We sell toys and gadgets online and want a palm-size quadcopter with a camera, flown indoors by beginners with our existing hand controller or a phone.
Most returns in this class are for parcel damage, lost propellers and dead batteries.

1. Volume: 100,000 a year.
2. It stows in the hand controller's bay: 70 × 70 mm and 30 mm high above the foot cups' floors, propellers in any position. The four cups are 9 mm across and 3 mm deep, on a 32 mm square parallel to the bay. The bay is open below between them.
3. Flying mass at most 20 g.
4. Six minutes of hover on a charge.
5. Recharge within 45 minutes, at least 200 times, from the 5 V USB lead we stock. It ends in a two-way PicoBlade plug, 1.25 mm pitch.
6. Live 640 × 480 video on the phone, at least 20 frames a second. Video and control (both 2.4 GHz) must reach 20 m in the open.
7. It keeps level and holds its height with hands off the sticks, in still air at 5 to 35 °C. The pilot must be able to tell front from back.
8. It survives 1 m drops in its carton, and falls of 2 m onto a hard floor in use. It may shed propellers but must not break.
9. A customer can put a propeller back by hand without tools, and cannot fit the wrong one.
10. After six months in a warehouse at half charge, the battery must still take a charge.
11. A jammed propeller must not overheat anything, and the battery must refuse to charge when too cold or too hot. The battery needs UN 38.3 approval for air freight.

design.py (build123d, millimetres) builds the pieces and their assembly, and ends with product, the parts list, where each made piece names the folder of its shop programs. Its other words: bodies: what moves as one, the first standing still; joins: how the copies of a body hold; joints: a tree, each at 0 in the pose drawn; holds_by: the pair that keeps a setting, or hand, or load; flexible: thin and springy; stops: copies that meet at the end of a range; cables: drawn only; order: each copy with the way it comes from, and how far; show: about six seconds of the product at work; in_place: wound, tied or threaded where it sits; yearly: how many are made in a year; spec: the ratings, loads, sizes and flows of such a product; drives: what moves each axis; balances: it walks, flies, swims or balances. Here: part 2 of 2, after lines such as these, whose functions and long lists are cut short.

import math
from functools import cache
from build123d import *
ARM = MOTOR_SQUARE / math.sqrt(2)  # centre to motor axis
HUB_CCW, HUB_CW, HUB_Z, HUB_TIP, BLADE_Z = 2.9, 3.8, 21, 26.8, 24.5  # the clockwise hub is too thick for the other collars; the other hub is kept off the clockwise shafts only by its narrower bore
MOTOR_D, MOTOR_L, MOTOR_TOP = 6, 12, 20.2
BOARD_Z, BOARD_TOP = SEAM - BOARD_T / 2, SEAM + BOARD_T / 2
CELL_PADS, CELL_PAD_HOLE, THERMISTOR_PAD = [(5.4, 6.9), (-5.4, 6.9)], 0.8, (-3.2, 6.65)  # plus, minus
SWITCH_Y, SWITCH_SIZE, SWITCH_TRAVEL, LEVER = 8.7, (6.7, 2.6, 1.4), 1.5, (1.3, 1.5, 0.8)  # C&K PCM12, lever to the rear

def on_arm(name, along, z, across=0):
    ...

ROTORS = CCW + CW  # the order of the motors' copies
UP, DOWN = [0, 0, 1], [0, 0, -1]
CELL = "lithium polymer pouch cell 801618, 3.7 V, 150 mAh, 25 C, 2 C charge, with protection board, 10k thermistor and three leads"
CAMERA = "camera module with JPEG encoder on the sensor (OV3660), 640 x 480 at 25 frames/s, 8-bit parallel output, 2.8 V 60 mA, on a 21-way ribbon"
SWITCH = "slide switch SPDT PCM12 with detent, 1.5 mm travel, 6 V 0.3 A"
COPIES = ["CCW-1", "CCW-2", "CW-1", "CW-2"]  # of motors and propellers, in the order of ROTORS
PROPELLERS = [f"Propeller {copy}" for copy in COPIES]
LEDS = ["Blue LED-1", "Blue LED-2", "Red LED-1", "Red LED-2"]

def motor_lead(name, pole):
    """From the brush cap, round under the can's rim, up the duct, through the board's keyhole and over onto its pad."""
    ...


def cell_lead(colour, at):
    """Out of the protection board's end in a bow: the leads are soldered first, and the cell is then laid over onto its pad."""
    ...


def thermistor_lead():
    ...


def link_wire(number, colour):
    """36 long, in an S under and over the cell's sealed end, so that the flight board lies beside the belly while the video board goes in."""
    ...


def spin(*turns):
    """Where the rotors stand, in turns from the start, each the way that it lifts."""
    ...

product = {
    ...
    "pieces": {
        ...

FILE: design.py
        "Cell protection board": {"bought": CELL, "material": "circuit board under polyimide tape", "finish": "#d9a514 plastic", "grams": 0.3},
        "Blue LED": {"bought": "side-view LED 0602, blue, 3 V 10 mA", "material": "epoxy", "finish": "#2f7dff plastic", "grams": 0.002},
        "Red LED": {"bought": "side-view LED 0602, red, 2 V 10 mA", "material": "epoxy", "finish": "#e0281e plastic", "grams": 0.002},
        "Barometer": {"bought": "barometric pressure sensor BMP280, 3 V", "material": "steel lid on laminate", "finish": "steel", "grams": 0.01},
        "Power switch": {"bought": SWITCH, "material": "steel, nickel plated", "finish": "nickel", "grams": 0.06},
        "Switch slider": {"bought": SWITCH, "material": "PA6", "finish": "black plastic", "grams": 0.01},
        "Charging socket": {"bought": "socket PicoBlade 53261, 2 pins at 1.25, right angle, surface mount, 1 A", "material": "PA6, brass pins", "finish": "#efe8d5 plastic", "grams": 0.07},
        "Ribbon socket": {"bought": "ribbon clip socket (ZIF) FH26, 21 ways at 0.3, 1 mm high", "material": "LCP, bronze contacts", "finish": "#efe8d5 plastic", "grams": 0.04},
        "Thermal pad": {"bought": "thermal pad 15 x 15 x 0.5, self-adhesive, 1.5 W/mK", "material": "ceramic-filled acrylic", "finish": "white plastic", "grams": 0.2},
        "Camera": {"bought": CAMERA, "material": "PC", "finish": "black plastic", "grams": 0.25},
        "Camera lens": {"bought": CAMERA, "material": "glass", "finish": "clear", "grams": 0.005},
        "Camera ribbon": {"bought": CAMERA, "material": "polyimide, copper", "finish": "black plastic", "grams": 0.03, "flexible": True},
        "Video antenna": {"bought": "2.4 GHz quarter-wave antenna, 29.5 mm radiator on a coaxial lead 1.13, stripped and tinned", "material": "tinned copper braid in clear FEP", "finish": "steel", "grams": 0.16, "flexible": True},
        "Control antenna": {"bought": "2.4 GHz antenna wire, 31 mm, insulated", "material": "copper wire in pvc", "finish": "grey plastic", "grams": 0.02, "flexible": True},
    },
    "bodies": {"airframe": ["Lower shell-1"], "slider": ["Switch slider-1"],
               **{f"{name} propeller": [f"Motor shaft {copy}", f"Propeller {copy}"] for name, copy in zip(ROTORS, COPIES)}},
    "joins": [
        ["Upper shell-1", "Lower shell-1", "snap"],
        *[[f"Motor can {copy}", "Lower shell-1", "press"] for copy in COPIES],
        *[[f"Propeller {copy}", f"Motor shaft {copy}", "press"] for copy in COPIES],
        *[[part, "Flight board-1", "solder"] for part in (*LEDS, "Barometer-1", "Power switch-1", "Charging socket-1", "Control antenna-1")],
        ["Barometer foam-1", "Barometer-1", "glue"],  # open-cell foam on one dot of glue, clear of the pressure port
        ["Cell pad-1", "Flight board-1", "glue"],
        ["Cell-1", "Cell pad-1", "glue"],
        ["Cell cushion-1", "Cell-1", "glue"],
        ["Socket pad-1", "Charging socket-1", "glue"],
        ["Camera pad-1", "Camera-1", "glue"],
        ["Thermal pad-1", "Video board-1", "glue"],
        ["Video board-1", "Lower shell-1", "press"],
        ["Ribbon socket-1", "Video board-1", "solder"],
        ["Video antenna-1", "Video board-1", "solder"],
        ["Camera ribbon-1", "Ribbon socket-1", "clamp"],  # the socket's flap bears on a stiffened end of 0.2
        # The flight board and the camera are shut in between the shells.
    ],
    "joints": [
        *[{"name": f"{name} rotor", "type": "hinge", "on": "airframe", "moves": f"{name} propeller", "at": list(on_arm(name, ARM, MOTOR_TOP).position), "axis": UP} for name in ROTORS],
        {"name": "power", "type": "slide", "on": "airframe", "moves": "slider", "at": [0, SWITCH_Y, BOARD_TOP + SWITCH_SIZE[2] / 2], "axis": [1, 0, 0],
         "range": [0, SWITCH_TRAVEL], "holds_by": ["Switch slider-1", "Power switch-1"]},
    ],
    "stops": [{"joint": "power", "at": end, "between": ["Switch slider-1", "Power switch-1"]} for end in (0, SWITCH_TRAVEL)],
    # Direct drive, 0.64 mN m an ampere. A rotor takes 0.16 mN m in hover at 33,000 rpm, and 0.27 at full throttle at 42,000 rpm.
    # The four then lift 28 g, and 24 g on a cell that has sagged to 3.4 V. The rated torque is that at 0.6 A, the peak that at stall.
    "drives": [{"joint": f"{name} rotor", "by": [f"Motor can {copy}", f"Motor shaft {copy}"], "rated": 0.00035, "peak": 0.0013, "speed": 42000 * 6, "brake": False} for name, copy in zip(ROTORS, COPIES)],
    "balances": True,
    # Rails: VBAT 3.7 V from the cell, 2.3 A at full throttle and 1.45 A in hover (6 minutes), to the four motors and the supply MOSFETs Q5 and Q6 (4 A each).
    #   VSW 3.7 V, 0.25 A and 0.55 A in Wi-Fi bursts: from Q5 the flight board's regulator and the four arm LEDs, from Q6 the video board by the red and black link wires.
    #     The switch carries only the 35 uA of Q5's gate divider, and a capacitor there slows the inrush. Q6 has the same, but the controller turns it on;
    #     it is cut when the cell is too warm while the rotors stand still, and stays off when the controller has no power.
    #   +5V, 0.3 A, from the USB lead through the socket to the charger U6, which fills the cell to 4.2 V in about half an hour and lights D9 meanwhile.
    #     It reads the cell's own thermistor by the white lead, whatever the switch says, and charges only from 0 to 45 C.
    #   +3V0, 40 mA, from U5: controller, gyroscope and accelerometer, barometer, radio.
    #   On the video board +3V3, 0.13 A and 0.5 A at most, from a step-down converter, feeds Wi-Fi; +2V8, 60 mA, the camera.
    #     At full duty the converter, Q6 and the wires lose 0.09 V in a burst: a cell sagged to 3.25 V leaves 3.16, and the aircraft lands before it sags to 3.1.
    # Motors 1 to 4: low-side MOSFETs Q1 to Q4 (5 A) with flyback diodes, by each motor's own two leads. No brakes, encoders or fans.
    # Sensors: gyroscope and barometer on the board's I2C; cell voltage, the 10 milliohm shunt and the cell's thermistor (fed by the controller only while the charger is off) on ADC inputs; the camera by its ribbon; phone commands by the yellow link wire.
    #   A small MOSFET Q7, its gate on +3V0 and its drain toward the thermistor, parts that from the controller when the switch is off;
    #     else the unpowered pins would pull down the charger's reading, and a cold cell would be charged.
    # Video: JPEG frames of about 20 kB at 25 a second are 4 Mbit/s. The board's 0.5 W leaves by the thermal pad and the floor, at a rise of about 35 K at rest and 20 K in flight.
    # Stop: the switch unpowers the controller and the LEDs, and the gate resistors hold all four MOSFETs off. A blocked rotor adds 1.4 A in the shunt, and all four are cut.
    # Stabilising, height hold and both cut-outs, for a blocked rotor and for a warm cell, are firmware, loaded at the test pads and not given here
    "cables": [
        *[motor_lead(name, pole) for name in ROTORS for pole in (0, 1)],
        *[cell_lead(colour, at) for colour, at in zip(("red", "black"), CELL_PADS)],
        thermistor_lead(),
        *[link_wire(number, colour) for number, colour in enumerate(("red", "yellow", "black"))],
    ],
    "order": [
        {"group": "video", "steps": [
            {"put": ["Video board-1"]},
            {"put": ["Ribbon socket-1"], "from": UP, "travel": 5},
            {"put": ["Camera-1", "Camera lens-1", "Camera ribbon-1"], "from": [0, -1, 0], "travel": 8},
            {"put": ["Thermal pad-1"], "from": DOWN, "travel": 5}]},
        {"group": "frame", "steps": [
            {"put": ["Flight board-1"]},
            {"put": ["Barometer-1"], "from": UP, "travel": 5},
            {"put": ["Power switch-1", "Switch slider-1"], "from": UP, "travel": 5},
            {"put": [*LEDS, "Charging socket-1"], "from": DOWN, "travel": 5},
            {"put": ["Barometer foam-1"], "from": UP, "travel": 5},
            {"put": ["Control antenna-1"], "from": UP, "travel": 8},
            {"put": ["Socket pad-1"], "from": [0, -1, 0], "travel": 3},
            {"put": ["Cell pad-1"], "from": DOWN, "travel": 10},
            {"put": ["Cell-1", "Cell protection board-1"], "from": DOWN, "travel": 12},
            {"put": ["Cell cushion-1"], "from": DOWN, "travel": 5}]},
        {"put": ["Lower shell-1"]},
        {"put": ["@video"], "from": UP, "travel": 20},
        {"put": ["Video antenna-1"], "in_place": "threaded"},  # it comes soldered to the video board, and only its free end is threaded
        {"put": ["@frame"], "from": UP, "travel": 20},  # 31 of the link wires' 36
        {"put": ["Camera pad-1"], "from": UP, "travel": 5},  # it overhangs the cell and the flight board, so it follows them
        # Each motor goes down through its ring to the cup's ledge, its leads folded up along it in the keyhole; they are then soldered from above.
        *[{"put": [f"Motor can {copy}", f"Motor brush cap {copy}", f"Motor shaft {copy}"], "from": UP, "travel": 12} for copy in COPIES],
        {"put": ["Upper shell-1"], "from": UP, "travel": 12},
        {"put": PROPELLERS, "from": UP, "travel": 6},
    ],
    "show": [
        {"move": {"power": SWITCH_TRAVEL}, "seconds": 0.5},
        {"light": True, "seconds": 0.5},
        {"move": spin(1, 1, 1, 1), "seconds": 1, "steady": True},  # spin up
        {"move": spin(5, 5, 5, 5), "seconds": 1.5, "steady": True},  # lift off
        {"move": spin(7, 9, 7, 9), "seconds": 1, "steady": True},  # pitch forward
        {"move": spin(11, 13, 9, 11), "seconds": 1, "steady": True},  # yaw
        {"move": spin(12, 14, 10, 12), "seconds": 1},  # land
    ],
    "spec": {"grams": 16, "size": [None, None, HUB_TIP], "volts": 3.7, "watts": 5.4, "run_hours": 0.1},
}
